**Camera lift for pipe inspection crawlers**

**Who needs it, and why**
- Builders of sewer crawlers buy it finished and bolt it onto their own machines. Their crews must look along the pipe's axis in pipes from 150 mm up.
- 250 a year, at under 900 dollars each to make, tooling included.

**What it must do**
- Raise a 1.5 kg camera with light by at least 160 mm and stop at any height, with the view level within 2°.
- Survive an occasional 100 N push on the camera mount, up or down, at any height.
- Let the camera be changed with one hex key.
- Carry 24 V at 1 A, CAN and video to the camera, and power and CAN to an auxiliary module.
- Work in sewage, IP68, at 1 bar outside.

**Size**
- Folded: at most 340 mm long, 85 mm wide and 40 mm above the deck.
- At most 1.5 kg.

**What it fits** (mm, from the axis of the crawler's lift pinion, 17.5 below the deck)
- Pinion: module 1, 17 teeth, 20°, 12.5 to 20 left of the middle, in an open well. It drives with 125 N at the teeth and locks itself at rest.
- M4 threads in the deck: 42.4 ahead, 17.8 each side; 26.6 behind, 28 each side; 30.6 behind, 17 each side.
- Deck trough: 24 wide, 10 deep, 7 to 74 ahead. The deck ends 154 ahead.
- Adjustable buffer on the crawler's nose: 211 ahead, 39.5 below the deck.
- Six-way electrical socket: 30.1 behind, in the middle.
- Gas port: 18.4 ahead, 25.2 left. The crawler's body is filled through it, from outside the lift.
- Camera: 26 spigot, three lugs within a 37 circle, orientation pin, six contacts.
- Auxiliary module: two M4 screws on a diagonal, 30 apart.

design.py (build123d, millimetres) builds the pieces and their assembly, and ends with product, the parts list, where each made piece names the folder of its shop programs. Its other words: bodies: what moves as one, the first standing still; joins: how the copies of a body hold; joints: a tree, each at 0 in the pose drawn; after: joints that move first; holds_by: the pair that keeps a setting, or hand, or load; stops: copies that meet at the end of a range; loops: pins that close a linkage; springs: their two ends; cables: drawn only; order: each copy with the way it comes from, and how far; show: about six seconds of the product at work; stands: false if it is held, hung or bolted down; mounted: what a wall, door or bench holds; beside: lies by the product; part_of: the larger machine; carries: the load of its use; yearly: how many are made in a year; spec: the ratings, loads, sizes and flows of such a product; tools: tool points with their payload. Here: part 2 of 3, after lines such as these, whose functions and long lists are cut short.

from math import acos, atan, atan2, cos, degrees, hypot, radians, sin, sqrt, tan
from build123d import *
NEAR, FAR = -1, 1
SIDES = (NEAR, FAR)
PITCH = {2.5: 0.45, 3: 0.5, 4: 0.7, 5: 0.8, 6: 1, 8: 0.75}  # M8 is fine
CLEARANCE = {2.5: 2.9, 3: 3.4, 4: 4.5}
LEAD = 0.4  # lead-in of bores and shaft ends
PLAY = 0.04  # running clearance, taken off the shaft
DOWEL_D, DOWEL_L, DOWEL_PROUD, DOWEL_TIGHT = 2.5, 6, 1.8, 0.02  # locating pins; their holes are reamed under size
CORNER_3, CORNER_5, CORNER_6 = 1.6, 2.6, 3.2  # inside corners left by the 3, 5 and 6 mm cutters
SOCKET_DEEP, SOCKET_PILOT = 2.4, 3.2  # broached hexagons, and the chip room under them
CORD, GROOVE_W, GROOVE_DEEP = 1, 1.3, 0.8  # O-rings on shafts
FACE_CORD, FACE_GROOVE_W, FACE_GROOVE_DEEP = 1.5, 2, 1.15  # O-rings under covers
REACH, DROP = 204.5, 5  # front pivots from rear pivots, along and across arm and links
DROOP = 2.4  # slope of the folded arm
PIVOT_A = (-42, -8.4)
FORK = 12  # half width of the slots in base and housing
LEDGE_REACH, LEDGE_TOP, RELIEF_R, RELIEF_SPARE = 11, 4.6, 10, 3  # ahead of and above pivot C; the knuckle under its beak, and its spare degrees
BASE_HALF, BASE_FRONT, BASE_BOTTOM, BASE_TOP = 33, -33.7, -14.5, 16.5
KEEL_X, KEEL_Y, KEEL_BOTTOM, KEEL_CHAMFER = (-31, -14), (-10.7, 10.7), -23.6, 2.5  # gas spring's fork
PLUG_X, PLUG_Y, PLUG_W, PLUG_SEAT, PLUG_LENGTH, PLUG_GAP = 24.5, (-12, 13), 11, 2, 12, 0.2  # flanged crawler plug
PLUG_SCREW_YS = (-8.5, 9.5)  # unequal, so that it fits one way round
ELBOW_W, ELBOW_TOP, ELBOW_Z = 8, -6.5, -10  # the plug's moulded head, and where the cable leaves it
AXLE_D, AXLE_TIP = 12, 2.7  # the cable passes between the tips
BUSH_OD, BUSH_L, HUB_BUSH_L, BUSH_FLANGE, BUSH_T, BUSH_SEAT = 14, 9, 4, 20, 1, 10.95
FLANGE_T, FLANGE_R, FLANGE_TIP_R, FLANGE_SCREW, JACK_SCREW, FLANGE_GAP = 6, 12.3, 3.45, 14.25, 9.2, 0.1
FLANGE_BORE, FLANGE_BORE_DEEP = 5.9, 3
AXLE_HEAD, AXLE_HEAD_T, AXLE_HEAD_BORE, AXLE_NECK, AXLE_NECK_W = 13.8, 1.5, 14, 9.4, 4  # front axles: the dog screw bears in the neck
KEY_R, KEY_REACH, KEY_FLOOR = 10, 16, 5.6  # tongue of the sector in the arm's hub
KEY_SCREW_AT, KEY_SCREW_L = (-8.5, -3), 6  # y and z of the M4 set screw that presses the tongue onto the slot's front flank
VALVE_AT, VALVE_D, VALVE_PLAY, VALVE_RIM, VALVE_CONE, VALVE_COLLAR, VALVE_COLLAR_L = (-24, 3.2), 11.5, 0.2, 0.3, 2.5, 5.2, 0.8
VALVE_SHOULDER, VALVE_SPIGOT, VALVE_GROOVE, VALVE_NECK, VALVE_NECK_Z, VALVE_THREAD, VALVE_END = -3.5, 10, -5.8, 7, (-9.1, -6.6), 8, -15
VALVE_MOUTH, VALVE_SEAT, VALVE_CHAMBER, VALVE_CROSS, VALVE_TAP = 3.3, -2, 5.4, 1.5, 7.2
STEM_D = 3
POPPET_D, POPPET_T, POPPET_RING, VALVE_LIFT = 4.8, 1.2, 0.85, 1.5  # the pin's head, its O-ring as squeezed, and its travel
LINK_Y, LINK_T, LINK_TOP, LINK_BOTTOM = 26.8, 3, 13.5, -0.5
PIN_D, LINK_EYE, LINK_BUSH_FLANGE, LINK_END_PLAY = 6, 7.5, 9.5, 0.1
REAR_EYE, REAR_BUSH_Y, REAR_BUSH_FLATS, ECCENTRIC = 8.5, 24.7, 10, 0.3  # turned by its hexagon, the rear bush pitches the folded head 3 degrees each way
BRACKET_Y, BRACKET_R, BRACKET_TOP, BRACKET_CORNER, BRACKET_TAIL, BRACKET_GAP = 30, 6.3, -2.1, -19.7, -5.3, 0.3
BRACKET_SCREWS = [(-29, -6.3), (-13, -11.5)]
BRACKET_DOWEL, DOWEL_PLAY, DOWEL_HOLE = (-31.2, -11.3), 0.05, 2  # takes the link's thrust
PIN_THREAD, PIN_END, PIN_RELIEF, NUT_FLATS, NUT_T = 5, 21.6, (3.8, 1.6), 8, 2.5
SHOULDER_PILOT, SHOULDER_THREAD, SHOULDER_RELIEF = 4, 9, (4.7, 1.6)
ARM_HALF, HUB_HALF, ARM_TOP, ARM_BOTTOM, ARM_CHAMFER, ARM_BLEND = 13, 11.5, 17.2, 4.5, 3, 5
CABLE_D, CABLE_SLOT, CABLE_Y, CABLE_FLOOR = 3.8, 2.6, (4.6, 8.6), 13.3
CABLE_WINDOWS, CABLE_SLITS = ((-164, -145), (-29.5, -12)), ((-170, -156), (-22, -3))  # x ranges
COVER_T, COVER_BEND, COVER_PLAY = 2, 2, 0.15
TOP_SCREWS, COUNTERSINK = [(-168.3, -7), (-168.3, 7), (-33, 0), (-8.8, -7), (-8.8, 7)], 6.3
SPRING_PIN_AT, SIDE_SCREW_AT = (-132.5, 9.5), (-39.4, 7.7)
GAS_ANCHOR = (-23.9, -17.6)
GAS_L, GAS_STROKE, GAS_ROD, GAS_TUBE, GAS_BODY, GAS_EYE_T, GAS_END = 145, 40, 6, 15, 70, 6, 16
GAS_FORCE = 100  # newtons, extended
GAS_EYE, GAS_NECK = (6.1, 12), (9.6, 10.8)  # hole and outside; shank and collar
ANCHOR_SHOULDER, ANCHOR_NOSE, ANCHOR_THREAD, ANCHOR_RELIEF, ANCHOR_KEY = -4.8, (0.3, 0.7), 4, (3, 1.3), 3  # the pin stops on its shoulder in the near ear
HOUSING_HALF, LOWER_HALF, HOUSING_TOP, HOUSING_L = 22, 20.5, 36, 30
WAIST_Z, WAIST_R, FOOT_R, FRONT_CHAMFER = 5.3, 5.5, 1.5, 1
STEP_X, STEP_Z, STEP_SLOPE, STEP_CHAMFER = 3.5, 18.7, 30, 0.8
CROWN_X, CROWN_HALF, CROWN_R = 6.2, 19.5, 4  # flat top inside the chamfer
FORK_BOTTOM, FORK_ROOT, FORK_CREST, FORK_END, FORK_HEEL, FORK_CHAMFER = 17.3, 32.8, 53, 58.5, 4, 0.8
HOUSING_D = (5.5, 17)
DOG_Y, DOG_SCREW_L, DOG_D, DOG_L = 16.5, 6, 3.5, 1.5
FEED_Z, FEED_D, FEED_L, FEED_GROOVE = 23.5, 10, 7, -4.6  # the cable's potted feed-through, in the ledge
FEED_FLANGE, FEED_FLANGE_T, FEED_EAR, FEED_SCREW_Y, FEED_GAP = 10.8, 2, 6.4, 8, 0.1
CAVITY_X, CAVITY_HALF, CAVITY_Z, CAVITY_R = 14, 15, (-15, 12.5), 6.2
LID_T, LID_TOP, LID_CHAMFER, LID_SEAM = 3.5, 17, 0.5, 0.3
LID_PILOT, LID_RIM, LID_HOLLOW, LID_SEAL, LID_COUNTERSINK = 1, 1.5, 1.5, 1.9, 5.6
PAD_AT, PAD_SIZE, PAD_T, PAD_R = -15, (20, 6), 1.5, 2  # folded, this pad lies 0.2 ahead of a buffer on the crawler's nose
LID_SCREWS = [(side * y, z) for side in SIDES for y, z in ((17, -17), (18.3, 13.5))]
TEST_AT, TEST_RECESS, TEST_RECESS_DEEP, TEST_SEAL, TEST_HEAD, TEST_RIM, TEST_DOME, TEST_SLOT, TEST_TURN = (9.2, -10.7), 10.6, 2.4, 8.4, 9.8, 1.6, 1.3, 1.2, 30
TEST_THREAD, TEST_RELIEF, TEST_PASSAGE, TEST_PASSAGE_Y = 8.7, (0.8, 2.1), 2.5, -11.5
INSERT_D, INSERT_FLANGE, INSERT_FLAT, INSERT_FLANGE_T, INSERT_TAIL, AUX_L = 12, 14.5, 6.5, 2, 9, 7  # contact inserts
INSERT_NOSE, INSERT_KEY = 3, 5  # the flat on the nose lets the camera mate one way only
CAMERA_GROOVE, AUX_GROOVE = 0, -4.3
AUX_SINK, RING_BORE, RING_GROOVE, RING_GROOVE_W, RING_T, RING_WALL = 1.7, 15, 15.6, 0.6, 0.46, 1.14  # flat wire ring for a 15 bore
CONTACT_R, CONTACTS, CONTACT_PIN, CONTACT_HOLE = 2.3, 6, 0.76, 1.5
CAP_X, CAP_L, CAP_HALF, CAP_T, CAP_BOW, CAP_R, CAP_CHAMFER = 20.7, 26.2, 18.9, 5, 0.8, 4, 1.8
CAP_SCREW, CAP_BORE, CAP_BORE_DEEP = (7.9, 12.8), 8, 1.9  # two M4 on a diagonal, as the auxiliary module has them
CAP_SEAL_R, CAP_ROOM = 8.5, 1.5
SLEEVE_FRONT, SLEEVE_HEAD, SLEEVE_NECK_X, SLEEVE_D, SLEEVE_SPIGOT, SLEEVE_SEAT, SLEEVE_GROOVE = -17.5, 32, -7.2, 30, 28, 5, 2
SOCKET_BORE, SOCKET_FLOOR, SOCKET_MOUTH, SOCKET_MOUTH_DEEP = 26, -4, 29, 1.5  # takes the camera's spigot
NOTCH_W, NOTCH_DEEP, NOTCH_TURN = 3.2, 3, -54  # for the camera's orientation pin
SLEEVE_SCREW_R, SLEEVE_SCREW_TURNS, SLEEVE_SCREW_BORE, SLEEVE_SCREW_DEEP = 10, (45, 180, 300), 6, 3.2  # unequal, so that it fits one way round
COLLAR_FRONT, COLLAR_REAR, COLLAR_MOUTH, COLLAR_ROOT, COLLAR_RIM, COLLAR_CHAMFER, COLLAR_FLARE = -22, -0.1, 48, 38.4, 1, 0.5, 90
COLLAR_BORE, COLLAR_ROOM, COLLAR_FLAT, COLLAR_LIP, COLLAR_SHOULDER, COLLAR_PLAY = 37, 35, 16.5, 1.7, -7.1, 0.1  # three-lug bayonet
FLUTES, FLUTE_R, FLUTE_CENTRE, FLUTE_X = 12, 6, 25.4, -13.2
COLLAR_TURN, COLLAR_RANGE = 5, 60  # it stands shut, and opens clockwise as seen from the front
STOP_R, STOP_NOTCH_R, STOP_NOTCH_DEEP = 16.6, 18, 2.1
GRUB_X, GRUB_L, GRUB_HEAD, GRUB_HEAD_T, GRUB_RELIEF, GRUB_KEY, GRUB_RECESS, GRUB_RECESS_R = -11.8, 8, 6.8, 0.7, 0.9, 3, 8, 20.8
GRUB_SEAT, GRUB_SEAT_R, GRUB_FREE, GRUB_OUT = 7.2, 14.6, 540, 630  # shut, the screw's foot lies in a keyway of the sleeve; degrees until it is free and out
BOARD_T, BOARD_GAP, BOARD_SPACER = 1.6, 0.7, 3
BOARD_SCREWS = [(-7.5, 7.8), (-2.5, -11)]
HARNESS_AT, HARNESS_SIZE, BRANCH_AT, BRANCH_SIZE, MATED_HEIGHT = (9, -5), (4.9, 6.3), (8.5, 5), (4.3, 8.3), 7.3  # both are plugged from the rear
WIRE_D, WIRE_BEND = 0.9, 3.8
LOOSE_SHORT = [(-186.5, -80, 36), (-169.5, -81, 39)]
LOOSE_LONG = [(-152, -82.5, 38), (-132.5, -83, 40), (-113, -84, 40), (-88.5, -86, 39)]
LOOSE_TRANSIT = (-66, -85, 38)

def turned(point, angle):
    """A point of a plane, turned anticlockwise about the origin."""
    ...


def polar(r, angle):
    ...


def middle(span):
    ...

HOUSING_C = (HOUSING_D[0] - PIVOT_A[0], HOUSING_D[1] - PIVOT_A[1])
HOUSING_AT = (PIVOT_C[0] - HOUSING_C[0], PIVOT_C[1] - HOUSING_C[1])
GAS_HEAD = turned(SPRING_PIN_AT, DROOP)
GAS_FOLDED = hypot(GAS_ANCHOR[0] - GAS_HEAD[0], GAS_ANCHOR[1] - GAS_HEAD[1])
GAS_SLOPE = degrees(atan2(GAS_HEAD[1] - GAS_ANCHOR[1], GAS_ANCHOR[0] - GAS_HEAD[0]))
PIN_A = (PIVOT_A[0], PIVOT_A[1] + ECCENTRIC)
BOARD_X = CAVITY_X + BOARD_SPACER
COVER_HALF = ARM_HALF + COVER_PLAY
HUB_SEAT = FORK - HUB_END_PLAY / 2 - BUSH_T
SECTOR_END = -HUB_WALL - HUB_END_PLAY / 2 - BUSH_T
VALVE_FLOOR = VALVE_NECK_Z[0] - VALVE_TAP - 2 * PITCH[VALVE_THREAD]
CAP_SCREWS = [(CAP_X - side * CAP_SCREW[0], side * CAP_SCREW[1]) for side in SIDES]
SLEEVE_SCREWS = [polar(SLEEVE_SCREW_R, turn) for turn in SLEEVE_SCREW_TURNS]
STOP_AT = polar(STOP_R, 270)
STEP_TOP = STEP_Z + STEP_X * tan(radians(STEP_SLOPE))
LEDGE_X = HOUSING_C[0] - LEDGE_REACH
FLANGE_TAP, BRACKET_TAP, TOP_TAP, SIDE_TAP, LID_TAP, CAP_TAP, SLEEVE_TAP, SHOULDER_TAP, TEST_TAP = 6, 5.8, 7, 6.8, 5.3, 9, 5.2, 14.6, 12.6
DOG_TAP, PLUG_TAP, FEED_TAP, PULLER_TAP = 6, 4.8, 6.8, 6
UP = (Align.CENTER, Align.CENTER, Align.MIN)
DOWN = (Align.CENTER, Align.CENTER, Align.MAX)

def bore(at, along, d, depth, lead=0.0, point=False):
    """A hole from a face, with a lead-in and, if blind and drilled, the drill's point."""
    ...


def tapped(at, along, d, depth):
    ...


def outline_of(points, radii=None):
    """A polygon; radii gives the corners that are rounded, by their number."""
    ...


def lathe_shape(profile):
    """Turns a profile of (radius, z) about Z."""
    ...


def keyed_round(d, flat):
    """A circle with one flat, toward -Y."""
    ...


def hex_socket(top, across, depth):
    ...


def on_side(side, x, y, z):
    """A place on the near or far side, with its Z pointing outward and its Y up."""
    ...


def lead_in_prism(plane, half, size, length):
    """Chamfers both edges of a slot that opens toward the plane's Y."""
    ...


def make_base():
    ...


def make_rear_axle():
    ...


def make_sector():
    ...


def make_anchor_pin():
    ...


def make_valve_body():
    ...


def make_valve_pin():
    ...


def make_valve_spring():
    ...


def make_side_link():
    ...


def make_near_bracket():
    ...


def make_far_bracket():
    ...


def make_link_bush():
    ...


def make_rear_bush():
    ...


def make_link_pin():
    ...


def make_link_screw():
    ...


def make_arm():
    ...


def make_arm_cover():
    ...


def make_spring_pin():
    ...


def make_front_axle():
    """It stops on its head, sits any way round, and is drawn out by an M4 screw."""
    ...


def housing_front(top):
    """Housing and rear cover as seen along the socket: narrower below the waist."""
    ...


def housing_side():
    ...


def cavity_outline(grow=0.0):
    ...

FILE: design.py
def crown_outline():
    with BuildSketch() as crown:
        with Locations((CROWN_X, 0)):
            RectangleRounded(FORK_END + 10, 2 * CROWN_HALF, CROWN_R, align=(Align.MIN, Align.CENTER))
    return crown.sketch


def fork_outline(grow=0.0):
    with BuildSketch() as fork:
        with Locations((FORK_ROOT - grow, 0)):
            RectangleRounded(40, 2 * (FORK + grow), CORNER_5 + grow, align=(Align.MIN, Align.CENTER))
    return fork.sketch


def feed_flange(gap=0.0):
    """The feed-through's flange, with one ear for its screw."""
    big, small = FEED_FLANGE / 2 + gap, FEED_EAR / 2 + gap
    slant = degrees(acos((big - small) / FEED_SCREW_Y))
    (x0, y0), (x1, y1) = polar(big, slant), polar(small, slant)
    with BuildSketch() as flange:
        with BuildLine():
            ThreePointArc((x0, y0), (-big, 0), (x0, -y0))
            ThreePointArc((FEED_SCREW_Y + x1, y1), (FEED_SCREW_Y + small, 0), (FEED_SCREW_Y + x1, -y1))
            for s in SIDES:
                Line((x0, s * y0), (FEED_SCREW_Y + x1, s * y1))
        make_face()
    return flange.sketch


def make_camera_housing():
    with BuildPart() as chamfered:
        extrude(Plane.XY.offset(HOUSING_TOP) * crown_outline(), amount=-8, taper=-45)
        with Locations((0, 0, HOUSING_TOP - 8)):
            Box(200, 100, 100, align=DOWN)
    with BuildPart() as housing:
        extrude(Plane.YZ * housing_front(HOUSING_TOP), amount=FORK_END, dir=(1, 0, 0))
        chamfer(housing.faces().sort_by(Axis.X)[0].edges(), FRONT_CHAMFER)
        extrude(Plane.XZ * housing_side(), amount=HOUSING_HALF, both=True, mode=Mode.INTERSECT)
        add(chamfered.part, mode=Mode.INTERSECT)
        for s in SIDES:
            edge = [(STEP_X, s * (HOUSING_HALF - STEP_CHAMFER)), (STEP_X + STEP_CHAMFER, s * HOUSING_HALF), (STEP_X, s * HOUSING_HALF)]
            extrude(Plane.XY.offset(STEP_TOP) * outline_of(edge), amount=HOUSING_TOP, dir=(0, 0, 1), mode=Mode.SUBTRACT)
        # Fork, with the ledge in its root that stops the head, and pivots
        extrude(Plane.XY.offset(HOUSING_C[1] + LEDGE_TOP) * fork_outline(), amount=HOUSING_TOP, mode=Mode.SUBTRACT)
        with Locations((LEDGE_X, 0, FORK_BOTTOM)):
            Box(FORK_END, 2 * FORK, HOUSING_TOP, align=(Align.MIN, Align.CENTER, Align.MIN), mode=Mode.SUBTRACT)
        extrude(Plane.XY.offset(HOUSING_TOP) * fork_outline(FORK_CHAMFER), amount=-FORK_CHAMFER, taper=45, mode=Mode.SUBTRACT)
        lead_in_prism(Plane((FORK_END, 0, FORK_BOTTOM), x_dir=(0, -1, 0), z_dir=(0, 0, 1)), FORK, FORK_CHAMFER, HOUSING_TOP)
        for s in SIDES:
            bore((HOUSING_C[0], s * HOUSING_HALF, HOUSING_C[1]), (0, -s, 0), AXLE_HEAD_BORE, AXLE_HEAD_T)
            bore((HOUSING_C[0], s * (HOUSING_HALF - AXLE_HEAD_T), HOUSING_C[1]), (0, -s, 0), AXLE_D, HOUSING_HALF, LEAD)
            bore((FORK_END, s * DOG_Y, HOUSING_C[1]), (-1, 0, 0), 5, DOG_TAP)
            tapped((HOUSING_D[0], s * HOUSING_HALF, HOUSING_D[1]), (0, -s, 0), PIN_D, SHOULDER_TAP)
        # Seat of the feed-through; it opens into the auxiliary port's bore, down which the leads reach the board
        seat = LEDGE_X - FEED_FLANGE_T
        extrude(Plane.YZ.offset(seat) * Pos(0, FEED_Z) * feed_flange(FEED_GAP), amount=FEED_FLANGE_T, dir=(1, 0, 0), mode=Mode.SUBTRACT)
        bore((seat, 0, FEED_Z), (-1, 0, 0), FEED_D, seat - CAP_X, LEAD)
        tapped((seat, FEED_SCREW_Y, FEED_Z), (-1, 0, 0), 2.5, FEED_TAP)
        # Cavity, with the screws of rear cover, board and sleeve
        extrude(Plane.YZ.offset(CAVITY_X) * cavity_outline(), amount=HOUSING_L - CAVITY_X, mode=Mode.SUBTRACT)
        for y, z in LID_SCREWS:
            tapped((HOUSING_L, y, z), (-1, 0, 0), 2.5, LID_TAP)
        for y, z in BOARD_SCREWS:
            bore((CAVITY_X, y, z), (-1, 0, 0), 2.5, CAVITY_X - SLEEVE_SEAT)
        for y, z in SLEEVE_SCREWS:
            bore((CAVITY_X, y, z), (-1, 0, 0), CLEARANCE[3], CAVITY_X)
            bore((CAVITY_X, y, z), (-1, 0, 0), SLEEVE_SCREW_BORE, SLEEVE_SCREW_DEEP)
        # Seat of the socket
        bore((0, 0, 0), (1, 0, 0), SLEEVE_SPIGOT, SLEEVE_SEAT, LEAD)
        bore((0, 0, 0), (1, 0, 0), INSERT_TAIL, CAVITY_X)
        extrude(Plane.YZ.offset(SLEEVE_SEAT) * keyed_round(INSERT_FLANGE + 0.2, INSERT_FLAT + 0.1), amount=INSERT_FLANGE_T, mode=Mode.SUBTRACT)
        bore((0, *STOP_AT), (1, 0, 0), DOWEL_D - DOWEL_TIGHT, DOWEL_L - DOWEL_PROUD + 1, point=True)
        # Auxiliary port
        bore((CAP_X, 0, HOUSING_TOP), (0, 0, -1), RING_BORE, AUX_SINK)
        bore((CAP_X, 0, HOUSING_TOP - AUX_SINK), (0, 0, 1), RING_GROOVE, RING_GROOVE_W)
        extrude(Plane.XY.offset(HOUSING_TOP - AUX_SINK) * Pos(CAP_X, 0) * keyed_round(INSERT_FLANGE + 0.2, INSERT_FLAT + 0.1), amount=-INSERT_FLANGE_T, mode=Mode.SUBTRACT)
        bore((CAP_X, 0, HOUSING_TOP - AUX_SINK - INSERT_FLANGE_T), (0, 0, -1), INSERT_D, HOUSING_TOP - AUX_SINK - INSERT_FLANGE_T, LEAD)
        for x, y in CAP_SCREWS:
            tapped((x, y, HOUSING_TOP), (0, 0, -1), 4, CAP_TAP)
        # Leak test port
        port = (TEST_AT[0], -LOWER_HALF, TEST_AT[1])
        bore(port, (0, 1, 0), TEST_RECESS, TEST_RECESS_DEEP)
        bore(port, (0, 1, 0), TEST_SEAL, TEST_RECESS_DEEP + GROOVE_DEEP)
        tapped(port, (0, 1, 0), 6, TEST_TAP)
        bore((CAVITY_X, TEST_PASSAGE_Y, TEST_AT[1]), (-1, 0, 0), TEST_PASSAGE, CAVITY_X - TEST_AT[0])
    return housing.part


def pad_outline():
    with BuildSketch() as pad:
        with Locations((0, PAD_AT)):
            RectangleRounded(*PAD_SIZE, PAD_R)
    return pad.sketch

def make_rear_cover():
    with BuildPart() as lid:
        extrude(housing_front(LID_TOP), amount=LID_T, dir=(0, 0, 1))
        chamfer(lid.faces().sort_by(Axis.Z)[-1].edges(), LID_CHAMFER)
        chamfer(lid.faces().sort_by(Axis.Z)[0].edges(), LID_SEAM)
        extrude(Plane.XY.offset(LID_T) * pad_outline(), amount=PAD_T)
        extrude(cavity_outline(-0.15), amount=-LID_PILOT)
        extrude(Plane.XY.offset(-LID_PILOT) * cavity_outline(-LID_RIM), amount=LID_PILOT + LID_HOLLOW, mode=Mode.SUBTRACT)  # room for the leads
        with BuildSketch():
            add(cavity_outline(LID_SEAL + FACE_GROOVE_W / 2))
            add(cavity_outline(LID_SEAL - FACE_GROOVE_W / 2), mode=Mode.SUBTRACT)
        extrude(amount=FACE_GROOVE_DEEP, mode=Mode.SUBTRACT)
        for x, y in LID_SCREWS:
            bore((x, y, LID_T), (0, 0, -1), CLEARANCE[2.5], LID_T, (LID_COUNTERSINK - CLEARANCE[2.5]) / 2)
    return lid.part


def cap_outline():
    end = CAP_L / 2 - CAP_BOW
    with BuildSketch() as cap:
        with BuildLine():
            for s in SIDES:
                ThreePointArc((s * end, -CAP_HALF), (s * CAP_L / 2, 0), (s * end, CAP_HALF))
                Line((-end, s * CAP_HALF), (end, s * CAP_HALF))
        make_face()
        fillet(cap.vertices(), CAP_R)
    return cap.sketch


def make_port_cap():
    with BuildPart() as cap:
        extrude(cap_outline(), amount=CAP_T, dir=(0, 0, 1))
        chamfer(cap.faces().sort_by(Axis.Z)[-1].edges(), CAP_CHAMFER)
        for x, y in CAP_SCREWS:
            bore((x - CAP_X, y, CAP_T), (0, 0, -1), CAP_BORE, CAP_BORE_DEEP)
            bore((x - CAP_X, y, CAP_T), (0, 0, -1), CLEARANCE[4], CAP_T)
        with BuildSketch():
            Circle(CAP_SEAL_R + FACE_GROOVE_W / 2)
            Circle(CAP_SEAL_R - FACE_GROOVE_W / 2, mode=Mode.SUBTRACT)
        extrude(amount=FACE_GROOVE_DEEP, mode=Mode.SUBTRACT)
        bore((0, 0, 0), (0, 0, 1), INSERT_D, CAP_ROOM)
    return cap.part


def test_plug_profile():
    """From the tip of the thread to the rim of the dome."""
    near, far = TEST_RELIEF
    return [(0, -TEST_THREAD), (2.4, -TEST_THREAD), (3, 0.6 - TEST_THREAD), (3, -far), (2.35, -far), (2.35, -near), (3, -near), (3, 0), (TEST_HEAD / 2, 0), (TEST_HEAD / 2, TEST_RIM)]


def make_test_plug():
    top = TEST_RIM + TEST_DOME
    with BuildPart() as plug:
        with BuildSketch(Plane.XZ):
            with BuildLine():
                body = Polyline((0, top), *test_plug_profile())
                TangentArc(body @ 0, body @ 1, tangent=(1, 0))
            make_face()
        revolve(axis=Axis.Z)
        with Locations((0, 0, top - TEST_SLOT)):
            Box(TEST_HEAD, TEST_SLOT, top, align=UP, mode=Mode.SUBTRACT)
    return plug.part


# ---------------------------------------------------------------- Camera socket; Z is the socket's axis, to the rear

def sleeve_profile():
    head, body, spigot, root = SLEEVE_HEAD / 2, SLEEVE_D / 2, (SLEEVE_SPIGOT - PLAY) / 2, SLEEVE_SPIGOT / 2 - GROOVE_DEEP
    return [(0, SLEEVE_FRONT), (head - LEAD, SLEEVE_FRONT), (head, SLEEVE_FRONT + LEAD), (head, SLEEVE_NECK_X), (body, SLEEVE_NECK_X), (body, COLLAR_REAR), (spigot, COLLAR_REAR),
            (spigot, SLEEVE_GROOVE), (root, SLEEVE_GROOVE), (root, SLEEVE_GROOVE + GROOVE_W), (spigot, SLEEVE_GROOVE + GROOVE_W),
            (spigot, SLEEVE_SEAT - LEAD), (spigot - LEAD, SLEEVE_SEAT), (0, SLEEVE_SEAT)]


def make_socket_sleeve():
    with BuildPart() as sleeve:
        lathe_shape(sleeve_profile())
        bore((0, 0, SLEEVE_FRONT), (0, 0, 1), SOCKET_MOUTH, SOCKET_MOUTH_DEEP, LEAD)
        bore((0, 0, SLEEVE_FRONT + SOCKET_MOUTH_DEEP), (0, 0, 1), SOCKET_BORE, SOCKET_FLOOR - SLEEVE_FRONT - SOCKET_MOUTH_DEEP, 2 * LEAD)
        bore((0, 0, SLEEVE_SEAT), (0, 0, -1), INSERT_D, SLEEVE_SEAT - SOCKET_FLOOR, LEAD)
        for x, y in SLEEVE_SCREWS:
            tapped((x, y, SLEEVE_SEAT), (0, 0, -1), 3, SLEEVE_TAP)
        with Locations(Pos(0, 0, SLEEVE_FRONT) * Rot(0, 0, NOTCH_TURN)):
            Box(NOTCH_W, SLEEVE_HEAD, NOTCH_DEEP, align=(Align.CENTER, Align.MIN, Align.MIN), mode=Mode.SUBTRACT)
        # Keyway for the lock screw's foot, open to the rear
        with BuildSketch(Plane((*polar(GRUB_SEAT_R, 90 + COLLAR_TURN), GRUB_X / 2), x_dir=(0, 0, 1), z_dir=(*polar(1, 90 + COLLAR_TURN), 0))):
            SlotCenterToCenter(-GRUB_X, GRUB_SEAT)
        extrude(amount=SLEEVE_HEAD, mode=Mode.SUBTRACT)
    return sleeve.part


def collar_profile():
    mouth, root, running = COLLAR_MOUTH / 2, COLLAR_ROOT / 2, (SLEEVE_D + COLLAR_PLAY) / 2
    lip = COLLAR_FRONT + COLLAR_LIP
    return [(COLLAR_FLAT, COLLAR_FRONT), (mouth - COLLAR_CHAMFER, COLLAR_FRONT), (mouth, COLLAR_FRONT + COLLAR_CHAMFER), (mouth, COLLAR_FRONT + COLLAR_RIM),
            (root, COLLAR_REAR - COLLAR_CHAMFER), (root - COLLAR_CHAMFER, COLLAR_REAR), (running, COLLAR_REAR), (running, COLLAR_SHOULDER + LEAD), (running + LEAD, COLLAR_SHOULDER),
            (COLLAR_ROOM / 2, COLLAR_SHOULDER), (COLLAR_ROOM / 2, SLEEVE_FRONT), (COLLAR_BORE / 2, SLEEVE_FRONT), (COLLAR_BORE / 2, lip), (COLLAR_FLAT, lip)]


def bayonet_outline():
    """The collar's mouth: a circle with three flats, which close over the camera's lugs."""
    with BuildSketch() as mouth:
        Circle(COLLAR_BORE / 2)
        RegularPolygon(COLLAR_FLAT, 3, major_radius=False, rotation=-90, mode=Mode.INTERSECT)
    return mouth.sketch


def stop_notch():
    """The arc in which the housing's stop pin runs."""
    start, r = 270 - COLLAR_TURN - COLLAR_RANGE, DOWEL_D / 2
    with BuildSketch() as notch:
        for k, turn in enumerate((start, start + COLLAR_RANGE)):
            with Locations(Rot(0, 0, turn) * Pos(STOP_NOTCH_R - 3, 0)):
                RectangleRounded(6, 2 * r + 0.1, r)
        with BuildLine():
            rim = CenterArc((0, 0), STOP_NOTCH_R, start, COLLAR_RANGE)
            Polyline(rim @ 1, (0, 0), rim @ 0)
        make_face()
    return notch.sketch


def make_collar():
    with BuildPart() as flute:
        with Locations((0, FLUTE_CENTRE, FLUTE_X)):
            Sphere(FLUTE_R, rotation=(0, 0, 90))
            Cylinder(FLUTE_R, -FLUTE_X, rotation=(0, 0, 90), align=UP)
    with BuildPart() as collar:
        profile = collar_profile()
        with BuildSketch(Plane.XZ):
            with BuildLine():
                Polyline(*profile[4:], *profile[:4])
                RadiusArc(profile[3], profile[4], COLLAR_FLARE)
            make_face()
        revolve(axis=Axis.Z)
        extrude(Plane.XY.offset(COLLAR_FRONT) * bayonet_outline(), amount=COLLAR_LIP, mode=Mode.SUBTRACT)
        # The lock screw stands in place of one flute
        with PolarLocations(0, FLUTES - 1, 360 / FLUTES, 360 - 360 / FLUTES):
            add(flute.part, mode=Mode.SUBTRACT)
        bore((0, 0, GRUB_X), (0, 1, 0), 6, COLLAR_MOUTH)
        bore((0, GRUB_RECESS_R, GRUB_X), (0, 1, 0), GRUB_RECESS, COLLAR_MOUTH)
        extrude(Plane.XY.offset(COLLAR_REAR) * stop_notch(), amount=STOP_NOTCH_DEEP, dir=(0, 0, -1), mode=Mode.SUBTRACT)
    return collar.part


def grub_profile():
    head = GRUB_HEAD / 2
    return [(0, 0), (head - 0.2, 0), (head, 0.2), (head, GRUB_HEAD_T), (2.35, GRUB_HEAD_T), (2.35, GRUB_HEAD_T + GRUB_RELIEF), (3, GRUB_HEAD_T + GRUB_RELIEF),
            (3, GRUB_L - 0.6), (2.4, GRUB_L), (0, GRUB_L)]


def make_grub_screw():
    with BuildPart() as screw:
        lathe_shape(grub_profile())
        hex_socket(GRUB_L, GRUB_KEY, SOCKET_DEEP)
        bore((0, 0, GRUB_L), (0, 0, -1), GRUB_KEY + 0.1, SOCKET_PILOT, point=True)
    return screw.part


def make_junction_board():
    with BuildPart() as board:
        with BuildSketch():
            add(cavity_outline(-BOARD_GAP))
            with Locations(*BOARD_SCREWS):
                Circle(1.35, mode=Mode.SUBTRACT)
            with PolarLocations(CONTACT_R, CONTACTS):
                Circle(CONTACT_HOLE / 2, mode=Mode.SUBTRACT)
        extrude(amount=BOARD_T)
    return board.part


# ---------------------------------------------------------------- Bought parts

def shank(d, length):
    end = 0.12 * d
    return [(0, -length), (d / 2 - end, -length), (d / 2, end - length)]


def torx_recess(top, across, depth):
    with BuildSketch(Plane.XY.offset(top)) as recess:
        Circle(across / 2)
        with PolarLocations(0.56 * across, 6):
            Circle(0.2 * across, mode=Mode.SUBTRACT)
    extrude(recess.sketch, amount=-depth, mode=Mode.SUBTRACT)


def cap_screw(d, length):
    head, key = {2.5: (4.5, 2), 3: (5.5, 2.5), 4: (7, 3)}[d]
    with BuildPart() as screw:
        lathe_shape(shank(d, length) + [(d / 2, 0), (head / 2, 0), (head / 2, 0.9 * d), (head / 2 - 0.1 * d, d), (0, d)])
        hex_socket(d, key, 0.55 * d)
    return screw.part


def make_flange_screw():
    return cap_screw(3, 8)


def make_sleeve_screw():
    return cap_screw(3, 10)


def make_board_screw():
    return cap_screw(2.5, 10)


def make_long_mounting_screw():
    return cap_screw(4, 30)


def make_short_mounting_screw():
    return cap_screw(4, 16)


def make_transit_screw():
    return cap_screw(4, 25)


def make_cap_screw():
    with BuildPart() as screw:
        with BuildSketch(Plane.XZ):
            with BuildLine():
                Polyline((1.55, 2.2), (0, 2.2), *shank(4, 10), (2, 0), (3.8, 0), (3.8, 0.35))
                RadiusArc((3.8, 0.35), (1.55, 2.2), -4.5)
            make_face()
        revolve(axis=Axis.Z)
        hex_socket(2.2, 2.5, 1.3)
    return screw.part


def make_side_screw():
    with BuildPart() as screw:
        lathe_shape(shank(2.5, 8) + [(1.25, 0), (2.5, 0), (2.5, 2.1), (0, 2.1)])
        fillet(screw.faces().sort_by(Axis.Z)[-1].edges(), 0.8)
        torx_recess(2.1, 2.4, 1)
    return screw.part


def make_top_screw():
    with BuildPart() as screw:
        lathe_shape(shank(3, 8) + [(1.5, -1.65), (2.8, -0.35), (2.8, 0), (0, 0)])
        torx_recess(0, 2.8, 0.9)
    return screw.part


def countersunk_screw(length):
    with BuildPart() as screw:
        lathe_shape(shank(2.5, length) + [(1.25, -1.55), (2.8, 0), (0, 0)])
        hex_socket(0, 1.5, 1.1)
    return screw.part


def make_lid_screw():
    return countersunk_screw(8)


def make_plug_screw():
    return countersunk_screw(6)


def set_screw(d, length, key):
    with BuildPart() as screw:
        lathe_shape(shank(d, length) + [(d / 2, 0), (0, 0)])
        hex_socket(0, key, 0.4 * length)
    return screw.part


def make_tongue_screw():
    return set_screw(4, KEY_SCREW_L, 2)


def make_dog_screw():
    with BuildPart() as screw:
        add(set_screw(5, DOG_SCREW_L - DOG_L, 2.5))
        with Locations((0, 0, -DOG_SCREW_L)):
            Cylinder(DOG_D / 2, DOG_L, align=UP)
    return screw.part


def dowel(d, length):
    with BuildPart() as pin:
        Cylinder(d / 2, length, align=UP)
        chamfer(pin.edges().filter_by(GeomType.CIRCLE), 0.1 * d)
    return pin.part


def make_locating_pin():
    return dowel(DOWEL_D, DOWEL_L)


def make_nut():
    with BuildPart() as nut:
        with BuildSketch():
            RegularPolygon(NUT_FLATS / 2, 6, major_radius=False)
            Circle(PIN_THREAD / 2, mode=Mode.SUBTRACT)
        extrude(amount=NUT_T)
        flats = NUT_FLATS / 2
        revolve(Plane.XZ * outline_of([(0, 0), (flats, 0), (flats + 1, 0.6), (flats + 1, NUT_T - 0.6), (flats, NUT_T), (0, NUT_T)]), Axis.Z, mode=Mode.INTERSECT)
    return nut.part


def flanged_bush(length):
    with BuildPart() as bush:
        lathe_shape([(AXLE_D / 2, BUSH_T - length), (BUSH_OD / 2 - 0.3, BUSH_T - length), (BUSH_OD / 2, BUSH_T - length + 0.5), (BUSH_OD / 2, 0), (BUSH_FLANGE / 2, 0),
                     (BUSH_FLANGE / 2, BUSH_T), (AXLE_D / 2 + 0.3, BUSH_T), (AXLE_D / 2, BUSH_T - 0.3)])
    return bush.part


def make_flanged_bush():
    return flanged_bush(BUSH_L)


def make_hub_bush():
    return flanged_bush(HUB_BUSH_L)


def make_spacer():
    with BuildPart() as spacer:
        lathe_shape([(1.35, 0), (2.5, 0), (2.5, BOARD_SPACER), (1.35, BOARD_SPACER)])
    return spacer.part


def o_ring(inside, cord):
    with BuildPart() as ring:
        Torus((inside + cord) / 2, cord / 2)
    return ring.part


def make_shaft_seal():
    return o_ring(10, CORD)


def make_sleeve_seal():
    return o_ring(26, CORD)


def make_feed_through_seal():
    return o_ring(FEED_D - 2 * CORD, CORD)


def make_valve_seal():
    return o_ring(VALVE_SPIGOT - 2 * CORD, CORD)


def make_valve_ring():
    return o_ring(STEM_D, CORD)


def make_plug_seal():
    return o_ring(6, CORD)


def make_cap_seal():
    return o_ring(2 * CAP_SEAL_R - FACE_CORD, FACE_CORD)


def make_lid_seal():
    path = cavity_outline(LID_SEAL).faces()[0].outer_wire()
    with BuildPart() as ring:
        with BuildSketch(Plane(path @ 0, z_dir=path % 0)):
            Circle(FACE_CORD / 2)
        sweep(path=path)
    return ring.part


def insert_body(z0, z1, groove, d=INSERT_D):
    """Barrel of a contact insert or feed-through, with its O-ring groove."""
    r, root = (d - PLAY) / 2, d / 2 - GROOVE_DEEP
    lathe_shape([(0, z0), (r - 0.3, z0), (r, z0 + 0.3), (r, groove), (root, groove), (root, groove + GROOVE_W), (r, groove + GROOVE_W), (r, z1 - 0.3), (r - 0.3, z1), (0, z1)])


def make_camera_insert():
    front = SOCKET_FLOOR - INSERT_NOSE
    with BuildPart() as insert:
        insert_body(front, SLEEVE_SEAT + 1, CAMERA_GROOVE)
        with Locations((0, -INSERT_KEY, front)):
            Box(INSERT_D, INSERT_D, INSERT_NOSE, align=(Align.CENTER, Align.MAX, Align.MIN), mode=Mode.SUBTRACT)
        extrude(Plane.XY.offset(SLEEVE_SEAT) * keyed_round(INSERT_FLANGE, INSERT_FLAT), amount=INSERT_FLANGE_T)
        with Locations((0, 0, SLEEVE_SEAT)):
            Cylinder(INSERT_TAIL / 2 - 0.5, CAVITY_X - SLEEVE_SEAT, align=UP)
        with Locations((0, 0, CAVITY_X)), PolarLocations(CONTACT_R, CONTACTS):
            Cylinder(CONTACT_PIN / 2, BOARD_SPACER + BOARD_T + 0.8, align=UP)
        with Locations((0, 0, front)), PolarLocations(1.4 * CONTACT_R, CONTACTS):
            Cylinder(0.6, 4, align=UP, mode=Mode.SUBTRACT)
    return insert.part


def make_auxiliary_insert():
    with BuildPart() as insert:
        insert_body(-AUX_L, -1, AUX_GROOVE)
        extrude(keyed_round(INSERT_FLANGE, INSERT_FLAT), amount=-INSERT_FLANGE_T)
        with PolarLocations(CONTACT_R, 4):
            Cylinder(0.6, 4, align=DOWN, mode=Mode.SUBTRACT)
    return insert.part


def make_crawler_plug():
    with BuildPart() as plug:
        with BuildSketch():
            with Locations((0, middle(PLUG_Y))):
                RectangleRounded(PLUG_W, PLUG_Y[1] - PLUG_Y[0], CORNER_5)
        extrude(amount=PLUG_SEAT)
        Box(PLUG_W, ELBOW_W, ELBOW_TOP - BASE_BOTTOM, align=UP)
        chamfer(plug.faces().sort_by(Axis.Z)[-1].edges(), LEAD)
        Cylinder(PLUG_W / 2, PLUG_LENGTH, align=DOWN)
        bore((0, 0, -PLUG_LENGTH), (0, 0, 1), PLUG_W - 2, 8, LEAD)
        with Locations((0, 0, 1 - PLUG_LENGTH)), PolarLocations(1.2 * CONTACT_R, CONTACTS):
            Cylinder(0.5, 7, align=UP)
        for y in PLUG_SCREW_YS:
            bore((0, y, 0), (0, 0, 1), CLEARANCE[2.5], PLUG_SEAT, (LID_COUNTERSINK - CLEARANCE[2.5]) / 2)
    return plug.part


def make_feed_through():
    with BuildPart() as feed:
        insert_body(-FEED_L, 1, FEED_GROOVE, FEED_D)
        extrude(feed_flange(), amount=FEED_FLANGE_T, dir=(0, 0, 1))
        bore((FEED_SCREW_Y, 0, FEED_FLANGE_T), (0, 0, -1), CLEARANCE[2.5], FEED_FLANGE_T, (LID_COUNTERSINK - CLEARANCE[2.5]) / 2)
    return feed.part


def make_insert_ring():
    with BuildPart() as ring:
        Cylinder(RING_GROOVE / 2, RING_T, align=UP)
        Cylinder(RING_GROOVE / 2 - RING_WALL, RING_T, align=UP, mode=Mode.SUBTRACT)
        with Locations((RING_GROOVE / 2, 0, 0)):
            Box(4, 3, RING_T, align=UP, mode=Mode.SUBTRACT)
    return ring.part


def make_receptacle():
    bore_r, r = CONTACT_PIN / 2, CONTACT_HOLE / 2 - 0.02
    with BuildPart() as receptacle:
        lathe_shape([(0.55, -0.4), (0.9, -0.4), (0.9, 0), (r, 0), (r, 2.6), (bore_r, 2.6), (bore_r, 0.4)])
    return receptacle.part


def mated_pair(size):
    """A top-entry socket with its keyed plug in it."""
    with BuildPart() as pair:
        Box(*size, 0.6 * MATED_HEIGHT, align=UP)
        Box(size[0] - 1, size[1] - 1.4, MATED_HEIGHT, align=UP)
    return pair.part


def make_harness_connector():
    return mated_pair(HARNESS_SIZE)


def make_branch_connector():
    return mated_pair(BRANCH_SIZE)


def gas_eye(way, hole, outside):
    Cylinder(outside / 2, GAS_EYE_T)
    with Locations((way * (GAS_END - 3) / 2, 0, 0)):
        Box(GAS_END - 3, GAS_NECK[0], GAS_EYE_T)
    with Locations((way * (GAS_END - 1.5), 0, 0)):
        Cylinder(GAS_NECK[1] / 2, 3, rotation=(0, 90, 0))
    Cylinder(hole / 2, GAS_EYE_T, mode=Mode.SUBTRACT)


def make_gas_spring_tube():
    with BuildPart() as tube:
        with Locations((GAS_END + GAS_BODY / 2, 0, 0)):
            Cylinder(GAS_TUBE / 2, GAS_BODY, rotation=(0, 90, 0))
        fillet(tube.faces().sort_by(Axis.X)[0].edges(), 0.2 * GAS_TUBE)
        fillet(tube.faces().sort_by(Axis.X)[-1].edges(), 0.1 * GAS_TUBE)
        with Locations((GAS_END + GAS_BODY - 14, 0, 0)):
            Torus(GAS_TUBE / 2 + 0.6, 1.2, rotation=(0, 90, 0), mode=Mode.SUBTRACT)
        bore((GAS_END + GAS_BODY, 0, 0), (-1, 0, 0), GAS_ROD + 0.2, GAS_BODY - 6)
        gas_eye(1, *GAS_EYE)
    return tube.part


def make_gas_spring_rod():
    """Fully extended, in the tube's frame."""
    length = GAS_L - 2 * GAS_END - 8 - GAS_STROKE
    with BuildPart() as rod:
        with Locations((GAS_L - GAS_END - length / 2, 0, 0)):
            Cylinder(GAS_ROD / 2, length, rotation=(0, 90, 0))
        with Locations((GAS_L, 0, 0)):
            gas_eye(-1, *GAS_EYE)
    return rod.part


# ---------------------------------------------------------------- Places

HEEL = (HOUSING_AT[0] + HOUSING_L + LID_T, HOUSING_AT[1] - LOWER_HALF)
TILT = degrees(atan2(BASE_BOTTOM - PLUG_LENGTH - HEEL[1], PLUG_X + PLUG_W / 2 - HEEL[0]))
LIFT = Pos(0, 0, -turned(HEEL, -TILT)[1]) * Rot(0, TILT, 0)
ARM = LIFT * Rot(0, -DROOP, 0)
HEAD = LIFT * Pos(HOUSING_AT[0], 0, HOUSING_AT[1])
LINK = LIFT * Pos(PIVOT_A[0], 0, PIVOT_A[1]) * Rot(0, -DROOP, 0)
SOCKET = HEAD * Location(Plane.YZ)
COLLAR = SOCKET * Rot(0, 0, COLLAR_TURN)
GRUB = COLLAR * Pos(0, GRUB_SEAT_R, GRUB_X) * Rot(-90, 0, 0)
GAS = LIFT * Pos(GAS_HEAD[0], 0, GAS_HEAD[1]) * Rot(0, GAS_SLOPE, 0) * Rot(90, 0, 0)
SECTOR = LIFT * Location(Plane.XZ)
VALVE = SECTOR * Pos(*VALVE_AT, BASE_HALF)
TEST = HEAD * on_side(NEAR, TEST_AT[0], LOWER_HALF - TEST_RECESS_DEEP, TEST_AT[1])
BOARD = SOCKET * Pos(0, 0, BOARD_X)
CAP = HEAD * Pos(CAP_X, 0, HOUSING_TOP)
AUX = CAP * Pos(0, 0, -AUX_SINK)
PLUG = LIFT * Pos(PLUG_X, 0, BASE_BOTTOM)
FEED = SOCKET * Pos(0, FEED_Z, LEDGE_X - FEED_FLANGE_T)
ANCHOR = LIFT * on_side(FAR, GAS_ANCHOR[0], 0, GAS_ANCHOR[1])
REAR_AXLES = [LIFT * on_side(s, 0, 0, 0) for s in SIDES]
FRONT_AXLES = [HEAD * on_side(s, HOUSING_C[0], 0, HOUSING_C[1]) for s in SIDES]
REAR_EYES = [LIFT * on_side(s, PIVOT_A[0], 0, PIVOT_A[1]) for s in SIDES]
REAR_PINS = [LIFT * on_side(s, PIN_A[0], 0, PIN_A[1]) for s in SIDES]
FRONT_EYES = [HEAD * on_side(s, HOUSING_D[0], 0, HOUSING_D[1]) for s in SIDES]
BUSHES = [ARM * on_side(s, x, y, z) for s, x, y, z in ((NEAR, 0, SECTOR_END, 0), (FAR, 0, HUB_SEAT, 0), (NEAR, -REACH, BUSH_SEAT, -DROP), (FAR, -REACH, BUSH_SEAT, -DROP))]
SHAFT_SEALS = [place * Pos(0, 0, z + GROOVE_W / 2) for place, z in ((SOCKET, CAMERA_GROOVE), (AUX, AUX_GROOVE))]


def flat_on(frame, side, y):
    """A place for a 3 mm plate whose inner face lies at y."""
    return frame * Location(Plane.XZ.offset(y if side == NEAR else -y - LINK_T))


def lying(x, y, turn, length):
    lean = degrees(atan(1.5 / (length - 0.48)))
    return Pos(x, y, 3.5 * cos(radians(lean))) * Rot(0, 0, turn) * Rot(0, lean - 90, 0)


def at(frame, x=0, y=0, z=0):
    return [round(v, 3) for v in (frame * Pos(x, y, z)).position]


def way(frame, x=0, y=0, z=0):
    return [round(v, 5) for v in (frame * Pos(x, y, z)).position - frame.position]


def leads(corners, count):
    """Wires side by side, one in the middle, round corners in the housing; each is a list of body, point and direction."""
    points = [Vector(at(HEAD, *p)) for p in corners]
    runs = [(b - a).normalized() for a, b in zip(points, points[1:])]
    turns = [0] + [a.get_angle(b) for a, b in zip(runs, runs[1:])] + [0]
    strands = [Vector()] + [Plane(points[0], z_dir=runs[0]).x_dir.rotate(Axis((0, 0, 0), runs[0]), 72 * k) * 1.02 * WIRE_D for k in range(count - 1)]
    stations = []
    for k, run in enumerate(runs):
        if k:
            strands = [s.rotate(Axis((0, 0, 0), runs[k - 1].cross(run)), turns[k]) for s in strands]
        before, after = (WIRE_BEND * tan(radians(turn / 2)) for turn in turns[k:k + 2])
        stations += [(points[k] + run * before, run, strands), (points[k + 1] - run * after, run, strands)]
    return [[["head", [round(v, 2) for v in p + s[k]], [round(v, 3) for v in d]] for p, d, s in stations] for k in range(count)]


# The cable only bends, and is not twisted, where it crosses each pivot between the axles' tips
GROOVE_AT = (middle(CABLE_Y), middle((CABLE_FLOOR, ARM_TOP)))
CABLE = [[body, at(frame, *point), way(frame, *Vector(*heading).normalized())] for body, frame, point, heading in (
    ("base", LIFT, (PLUG_X - PLUG_W / 2, 0, ELBOW_Z), (-1, 0, 0.45)), ("arm", ARM, (CABLE_WINDOWS[1][1] - 1, 0.6, 10), (-1, 0.1, 0.55)),
    ("arm", ARM, (CABLE_WINDOWS[1][0] - 1, *GROOVE_AT), (-1, 0, 0)), ("arm", ARM, (CABLE_WINDOWS[0][1] + 1, *GROOVE_AT), (-1, 0, 0)),
    ("arm", ARM, (CABLE_WINDOWS[0][0] + 1, 0.6, 10), (-1, -0.15, -0.45)), ("arm", ARM, (-184, 0, 0.5), (-1, 0, -0.42)), ("head", HEAD, (LEDGE_X, 0, FEED_Z), (-1, 0, 0)))]
# The leads inside the housing lie in loops under the rear cover, long enough to be drawn out and plugged by hand
MATED_X = BOARD_X + BOARD_T + MATED_HEIGHT
LOOP_X = MATED_X + WIRE_BEND + 0.2
MAIN_WIRES = leads([(LEDGE_X - FEED_FLANGE_T - FEED_L, 0, FEED_Z), (CAP_X + 2.5, 0, FEED_Z), (CAP_X + 2.5, 0, 9), (LOOP_X, -9, 1), (LOOP_X, -5, -10), (LOOP_X, *HARNESS_AT), (MATED_X, *HARNESS_AT)], 6)
BRANCH_WIRES = leads([(CAP_X, 3, HOUSING_TOP - AUX_SINK - AUX_L), (CAP_X, 3, 7), (LOOP_X, -1.5, 1), (LOOP_X, *BRANCH_AT), (MATED_X, *BRANCH_AT)], 4)


if __name__ == "__main__":
    link, locating_pin, link_bush, rear_bush, link_pin, link_screw = make_side_link(), make_locating_pin(), make_link_bush(), make_rear_bush(), make_link_pin(), make_link_screw()
    front_axle, rear_axle, bush, shaft_seal, spacer = make_front_axle(), make_rear_axle(), make_flanged_bush(), make_shaft_seal(), make_spacer()
    flange_screw, side_screw, top_screw, dog_screw = make_flange_screw(), make_side_screw(), make_top_screw(), make_dog_screw()
    lid_screw, port_screw, sleeve_screw, board_screw = make_lid_screw(), make_cap_screw(), make_sleeve_screw(), make_board_screw()

    long_screw, short_screw, plug_screw, receptacle, nut = make_long_mounting_screw(), make_short_mounting_screw(), make_plug_screw(), make_receptacle(), make_nut()
    assembly = Compound(children=[
        LIFT * make_base(),  # Base-1
        PLUG * make_crawler_plug(),  # Crawler plug-1
        *[PLUG * Pos(0, y, 0) * Rot(180, 0, 0) * plug_screw for y in PLUG_SCREW_YS],  # Plug screw
        *[place * rear_axle for place in REAR_AXLES],  # Rear axle
        *[place * Pos(s * FLANGE_SCREW, 0, BASE_HALF - FLANGE_BORE_DEEP) * flange_screw for place in REAR_AXLES for s in SIDES],  # Flange screw
        SECTOR * make_sector(),  # Sector-1
        LIFT * Pos(KEY_R + KEY_SCREW_L, *KEY_SCREW_AT) * Rot(0, 90, 0) * make_tongue_screw(),  # Tongue screw-1
        VALVE * make_valve_body(),  # Valve body-1
        VALVE * Pos(0, 0, VALVE_GROOVE + GROOVE_W / 2) * make_valve_seal(),  # Valve seal-1
        VALVE * make_valve_pin(),  # Valve pin-1
        VALVE * Pos(0, 0, VALVE_SEAT - POPPET_RING / 2) * make_valve_ring(),  # Valve ring-1
        VALVE * Pos(0, 0, VALVE_FLOOR) * make_valve_spring(),  # Valve spring-1
        flat_on(LIFT, NEAR, BRACKET_Y) * make_near_bracket(),  # Near bracket-1
        flat_on(LIFT, FAR, BRACKET_Y) * make_far_bracket(),  # Far bracket-1
        *[LIFT * on_side(s, BRACKET_DOWEL[0], BRACKET_Y + DOWEL_PROUD - DOWEL_L, BRACKET_DOWEL[1]) * locating_pin for s in SIDES],  # Bracket pin
        *[LIFT * on_side(s, x, BASE_HALF, z) * side_screw for s in SIDES for x, z in BRACKET_SCREWS],  # Bracket screw
        *[flat_on(LINK, s, LINK_Y) * link for s in SIDES],  # Side link
        *[place * link_bush for place in FRONT_EYES],  # Link bush
        *[place * link_screw for place in FRONT_EYES],  # Link screw
        *[place * rear_bush for place in REAR_EYES],  # Rear bush
        *[place * link_pin for place in REAR_PINS],  # Link pin
        *[place * Pos(0, 0, REAR_BUSH_Y - NUT_T) * nut for place in REAR_PINS],  # Link nut
        ARM * make_arm(),  # Arm-1
        *[place * bush for place in BUSHES],  # Flanged bush
        ARM * on_side(NEAR, 0, KEY_FLOOR, 0) * make_hub_bush(),  # Hub bush-1
        ARM * make_arm_cover(),  # Arm cover-1
        *[ARM * Pos(x, y, ARM_TOP + COVER_T) * top_screw for x, y in TOP_SCREWS],  # Top screw
        *[ARM * on_side(s, x, COVER_HALF + COVER_T, z) * side_screw for s in SIDES for x, z in (SPRING_PIN_AT, SIDE_SCREW_AT)],  # Side screw
        ARM * on_side(NEAR, SPRING_PIN_AT[0], 0, SPRING_PIN_AT[1]) * make_spring_pin(),  # Spring pin-1
        GAS * make_gas_spring_tube(),  # Gas spring tube-1
        GAS * Pos(GAS_FOLDED - GAS_L, 0, 0) * make_gas_spring_rod(),  # Gas spring rod-1
        ANCHOR * make_anchor_pin(),  # Anchor pin-1
        HEAD * make_camera_housing(),  # Camera housing-1
        *[place * front_axle for place in FRONT_AXLES],  # Front axle
        *[HEAD * Pos(HOUSING_C[0] + AXLE_NECK / 2 + DOG_SCREW_L, s * DOG_Y, HOUSING_C[1]) * Rot(0, 90, 0) * dog_screw for s in SIDES],  # Dog screw
        *[place * shaft_seal for place in SHAFT_SEALS],  # Shaft seal
        SOCKET * make_socket_sleeve(),  # Socket sleeve-1
        SOCKET * Pos(0, 0, SLEEVE_GROOVE + GROOVE_W / 2) * make_sleeve_seal(),  # Sleeve seal-1
        *[SOCKET * Pos(x, y, CAVITY_X - SLEEVE_SCREW_DEEP) * sleeve_screw for x, y in SLEEVE_SCREWS],  # Sleeve screw
        SOCKET * make_camera_insert(),  # Camera insert-1
        SOCKET * Pos(*STOP_AT, -DOWEL_PROUD) * locating_pin,  # Stop pin-1
        COLLAR * make_collar(),  # Collar-1
        GRUB * make_grub_screw(),  # Grub screw-1
        BOARD * make_junction_board(),  # Junction board-1
        *[BOARD * place * receptacle for place in PolarLocations(CONTACT_R, CONTACTS)],  # Receptacle
        *[SOCKET * Pos(x, y, CAVITY_X) * spacer for x, y in BOARD_SCREWS],  # Spacer
        *[BOARD * Pos(x, y, BOARD_T) * board_screw for x, y in BOARD_SCREWS],  # Board screw
        BOARD * Pos(*HARNESS_AT, BOARD_T) * make_harness_connector(),  # Harness connector-1
        BOARD * Pos(*BRANCH_AT, BOARD_T) * make_branch_connector(),  # Branch connector-1
        SOCKET * Pos(0, 0, HOUSING_L) * make_rear_cover(),  # Rear cover-1
        SOCKET * Pos(0, 0, HOUSING_L + FACE_GROOVE_DEEP / 2) * make_lid_seal(),  # Lid seal-1
        *[SOCKET * Pos(x, y, HOUSING_L + LID_T) * lid_screw for x, y in LID_SCREWS],  # Lid screw
        AUX * make_auxiliary_insert(),  # Auxiliary insert-1
        AUX * make_insert_ring(),  # Insert ring-1
        FEED * make_feed_through(),  # Feed-through-1
        FEED * Pos(0, 0, FEED_GROOVE + GROOVE_W / 2) * make_feed_through_seal(),  # Feed-through seal-1
        FEED * Pos(FEED_SCREW_Y, 0, FEED_FLANGE_T) * lid_screw,  # Feed-through screw-1
        CAP * make_port_cap(),  # Port cap-1
        CAP * Pos(0, 0, FACE_GROOVE_DEEP / 2) * make_cap_seal(),  # Cap seal-1
        *[HEAD * Pos(x, y, HOUSING_TOP + CAP_T - CAP_BORE_DEEP) * port_screw for x, y in CAP_SCREWS],  # Cap screw
        TEST * Rot(0, 0, TEST_TURN) * make_test_plug(),  # Test plug-1
        TEST * Pos(0, 0, -GROOVE_DEEP / 2) * make_plug_seal(),  # Plug seal-1
        *[lying(x, y, turn, 30) * long_screw for x, y, turn in LOOSE_LONG],  # Long mounting screw
        *[lying(x, y, turn, 16) * short_screw for x, y, turn in LOOSE_SHORT],  # Short mounting screw
        lying(*LOOSE_TRANSIT, 25) * make_transit_screw(),  # Transit screw-1
    ])


def copies(name, *numbers):
    return [f"{name}-{n}" for n in numbers]


def made(name, material, finish, threads=()):
    return {name: {"folder": name.lower().replace(" ", "_"), "material": material, "finish": finish, **({"threads": list(threads)} if threads else {})}}


def thread(d, start, end, male=True):
    return {"male": male, "d": d, "pitch": PITCH[d], "from": list(start), "to": list(end)}


def stainless(name, **more):
    return {"bought": name, "material": "stainless steel 316", "finish": "stainless steel", **more}


def nitrile(name):
    return {"bought": name, "material": "rubber NBR", "finish": "black rubber"}


def put(names, frame=None, *direction, travel=40):
    names = [names] if isinstance(names, str) else names
    return {"put": names, **({"from": way(frame, *direction), "travel": travel} if frame else {})}


def group(name, *steps):
    return {"group": name, "steps": list(steps)}


ALUMINIUM, STEEL, GEAR_STEEL = "aluminium 6061-T6", "stainless steel 316", "stainless steel 420"
ACROSS = [0, 1, 0]
RECEPTACLES = copies("Receptacle", *range(1, CONTACTS + 1))
BRACKETS = ("Near bracket-1", "Far bracket-1")
GAS_SPRING = f"gas spring with eyes 6/15, stroke {GAS_STROKE}, length {GAS_L}, {GAS_FORCE} N"
# The pivots run in sewage: an underwater grade, which takes up under 0.1% of water and closes its bore by under 0.005
BUSH_PLASTIC = "PPS with solid lubricant"

product = {
    "name": "Camera lift for a pipe inspection crawler",
    "yearly": 250,
    "pieces": {
        **made("Base", ALUMINIUM, "aluminium", [thread(ANCHOR_THREAD, (GAS_ANCHOR[0], ANCHOR_SHOULDER, GAS_ANCHOR[1]), (GAS_ANCHOR[0], KEEL_Y[0], GAS_ANCHOR[1]), False),
               thread(VALVE_THREAD, *((VALVE_AT[0], deep - BASE_HALF - VALVE_NECK_Z[0], VALVE_AT[1]) for deep in (0, VALVE_TAP)), False)]),
        **made("Arm", ALUMINIUM, "aluminium"), **made("Rear cover", ALUMINIUM, "aluminium"),
        **made("Camera housing", ALUMINIUM, "aluminium", [thread(6, (TEST_AT[0], -LOWER_HALF, TEST_AT[1]), (TEST_AT[0], TEST_TAP - LOWER_HALF, TEST_AT[1]), False),
               *(thread(PIN_D, (HOUSING_D[0], s * (HOUSING_HALF - SHOULDER_PILOT), HOUSING_D[1]), (HOUSING_D[0], s * (HOUSING_HALF - SHOULDER_TAP), HOUSING_D[1]), False) for s in SIDES)]),
        **made("Arm cover", STEEL, "stainless steel"), **made("Side link", STEEL, "stainless steel"),
        **made("Near bracket", STEEL, "stainless steel"), **made("Far bracket", STEEL, "stainless steel"),
        **made("Rear axle", STEEL, "stainless steel"), **made("Front axle", STEEL, "stainless steel"), **made("Spring pin", STEEL, "stainless steel"),
        **made("Link bush", "nickel silver", "nickel"), **made("Rear bush", "nickel silver", "nickel"),
        **made("Link pin", STEEL, "stainless steel", [thread(PIN_THREAD, (0, 0, REAR_BUSH_Y), (0, 0, PIN_END))]),
        **made("Link screw", STEEL, "stainless steel", [thread(PIN_D, (0, 0, HOUSING_HALF - SHOULDER_PILOT), (0, 0, HOUSING_HALF - SHOULDER_PILOT - SHOULDER_THREAD))]),
        **made("Anchor pin", STEEL, "stainless steel", [thread(ANCHOR_THREAD, (0, 0, ANCHOR_SHOULDER), (0, 0, KEEL_Y[0]))]),
        **made("Sector", GEAR_STEEL, "stainless steel"),
        **made("Valve body", STEEL, "stainless steel", [thread(VALVE_THREAD, (0, 0, VALVE_NECK_Z[0]), (0, 0, VALVE_END))]),
        **made("Valve pin", STEEL, "stainless steel"), **made("Valve spring", "stainless steel 304", "stainless steel"),
        **made("Socket sleeve", STEEL, "stainless steel"),
        **made("Collar", STEEL, "stainless steel", [thread(6, (0, COLLAR_ROOM / 2, GRUB_X), (0, GRUB_RECESS_R, GRUB_X), False)]),
        **made("Grub screw", STEEL, "nickel", [thread(6, (0, 0, GRUB_HEAD_T), (0, 0, GRUB_L))]),
        **made("Test plug", STEEL, "stainless steel", [thread(6, (0, 0, 0), (0, 0, -TEST_THREAD))]),
        **made("Port cap", "acetal (POM)", "black plastic"), **made("Junction board", "FR4", "green plastic"),
        "Gas spring tube": {"bought": GAS_SPRING, "material": "mild steel S235", "finish": "black paint", "grams": 45},
        "Gas spring rod": {"bought": GAS_SPRING, "material": "steel C35", "finish": "black paint", "grams": 23},
        "Flanged bush": {"bought": "flanged plain bush 12 x 14 x 9, flange 20, plastic, underwater grade", "material": BUSH_PLASTIC, "finish": "dark grey plastic", "grams": 0.9},
        "Hub bush": {"bought": "flanged plain bush 12 x 14 x 4, flange 20, plastic, underwater grade", "material": BUSH_PLASTIC, "finish": "dark grey plastic", "grams": 0.6},
        "Crawler plug": {"bought": "sealed 6-way right-angle flange plug, moulded onto its PUR cable, 60 V 2 A, gold contacts", "material": "PBT-GF30 V0", "finish": "black plastic", "grams": 5},
        "Feed-through": {"bought": "flanged feed-through for a 10 bore, potted onto the same cable, tight to 3 bar", "material": "PBT-GF30 V0", "finish": "black plastic", "grams": 1.2},
        "Camera insert": {"bought": "sealed 6-way socket insert with board pins, 60 V 2 A, gold contacts", "material": "PBT-GF30 V0", "finish": "black plastic", "grams": 4},
        "Auxiliary insert": {"bought": "sealed 4-way socket insert, 60 V 2 A, gold contacts", "material": "PBT-GF30 V0", "finish": "black plastic", "grams": 2.5},
        "Harness connector": {"bought": "Harwin Gecko G125 6-way keyed connector, socket and plug, 150 V 2 A", "material": "PA6", "finish": "white plastic", "grams": 0.4},
        "Branch connector": {"bought": "JST GH 4-way top-entry connector, socket and plug, 50 V 1 A", "material": "PA6", "finish": "white plastic", "grams": 0.3},
        "Receptacle": {"bought": "open-ended pin receptacle for pins 0.64 to 0.94, hole 1.5, 3 A, gold", "material": "brass C360", "finish": "gold", "grams": 0.03},
        "Insert ring": stainless("single-turn retaining ring for a 15 bore, 0.46 x 1.14, groove 15.6", flexible=True),
        "Spacer": {"bought": "round spacer M2.5 x 3, bore 2.7, outside 5, nylon", "material": "pa6", "finish": "natural white nylon", "grams": 0.05},
        "Flange screw": stainless("ISO4762 M3x8"), "Sleeve screw": stainless("ISO4762 M3x10"), "Board screw": stainless("ISO4762 M2.5x10"),
        "Long mounting screw": stainless("ISO4762 M4x30"), "Short mounting screw": stainless("ISO4762 M4x16"), "Transit screw": stainless("ISO4762 M4x25"),
        "Cap screw": stainless("ISO7380 M4x10"), "Lid screw": stainless("ISO10642 M2.5x8"), "Plug screw": stainless("ISO10642 M2.5x6"),
        "Feed-through screw": stainless("ISO10642 M2.5x8"), "Link nut": stainless("ISO4035 M5"), "Tongue screw": stainless(f"ISO4026 M4x{KEY_SCREW_L}"),
        "Dog screw": stainless("dog point set screw ISO 4028 M5 x 6", threads=[thread(5, (0, 0, 0), (0, 0, DOG_L - DOG_SCREW_L))]),
        "Top screw": stainless("countersunk Torx screw ISO 14581 M3 x 8", threads=[thread(3, (0, 0, -1.65), (0, 0, -8))]),
        "Side screw": stainless("pan head Torx screw ISO 14583 M2.5 x 8", threads=[thread(2.5, (0, 0, 0), (0, 0, -8))]),
        "Bracket screw": stainless("pan head Torx screw ISO 14583 M2.5 x 8", threads=[thread(2.5, (0, 0, 0), (0, 0, -8))]),
        "Bracket pin": stainless("ISO2338 2.5x6"), "Stop pin": stainless("ISO2338 2.5x6"),
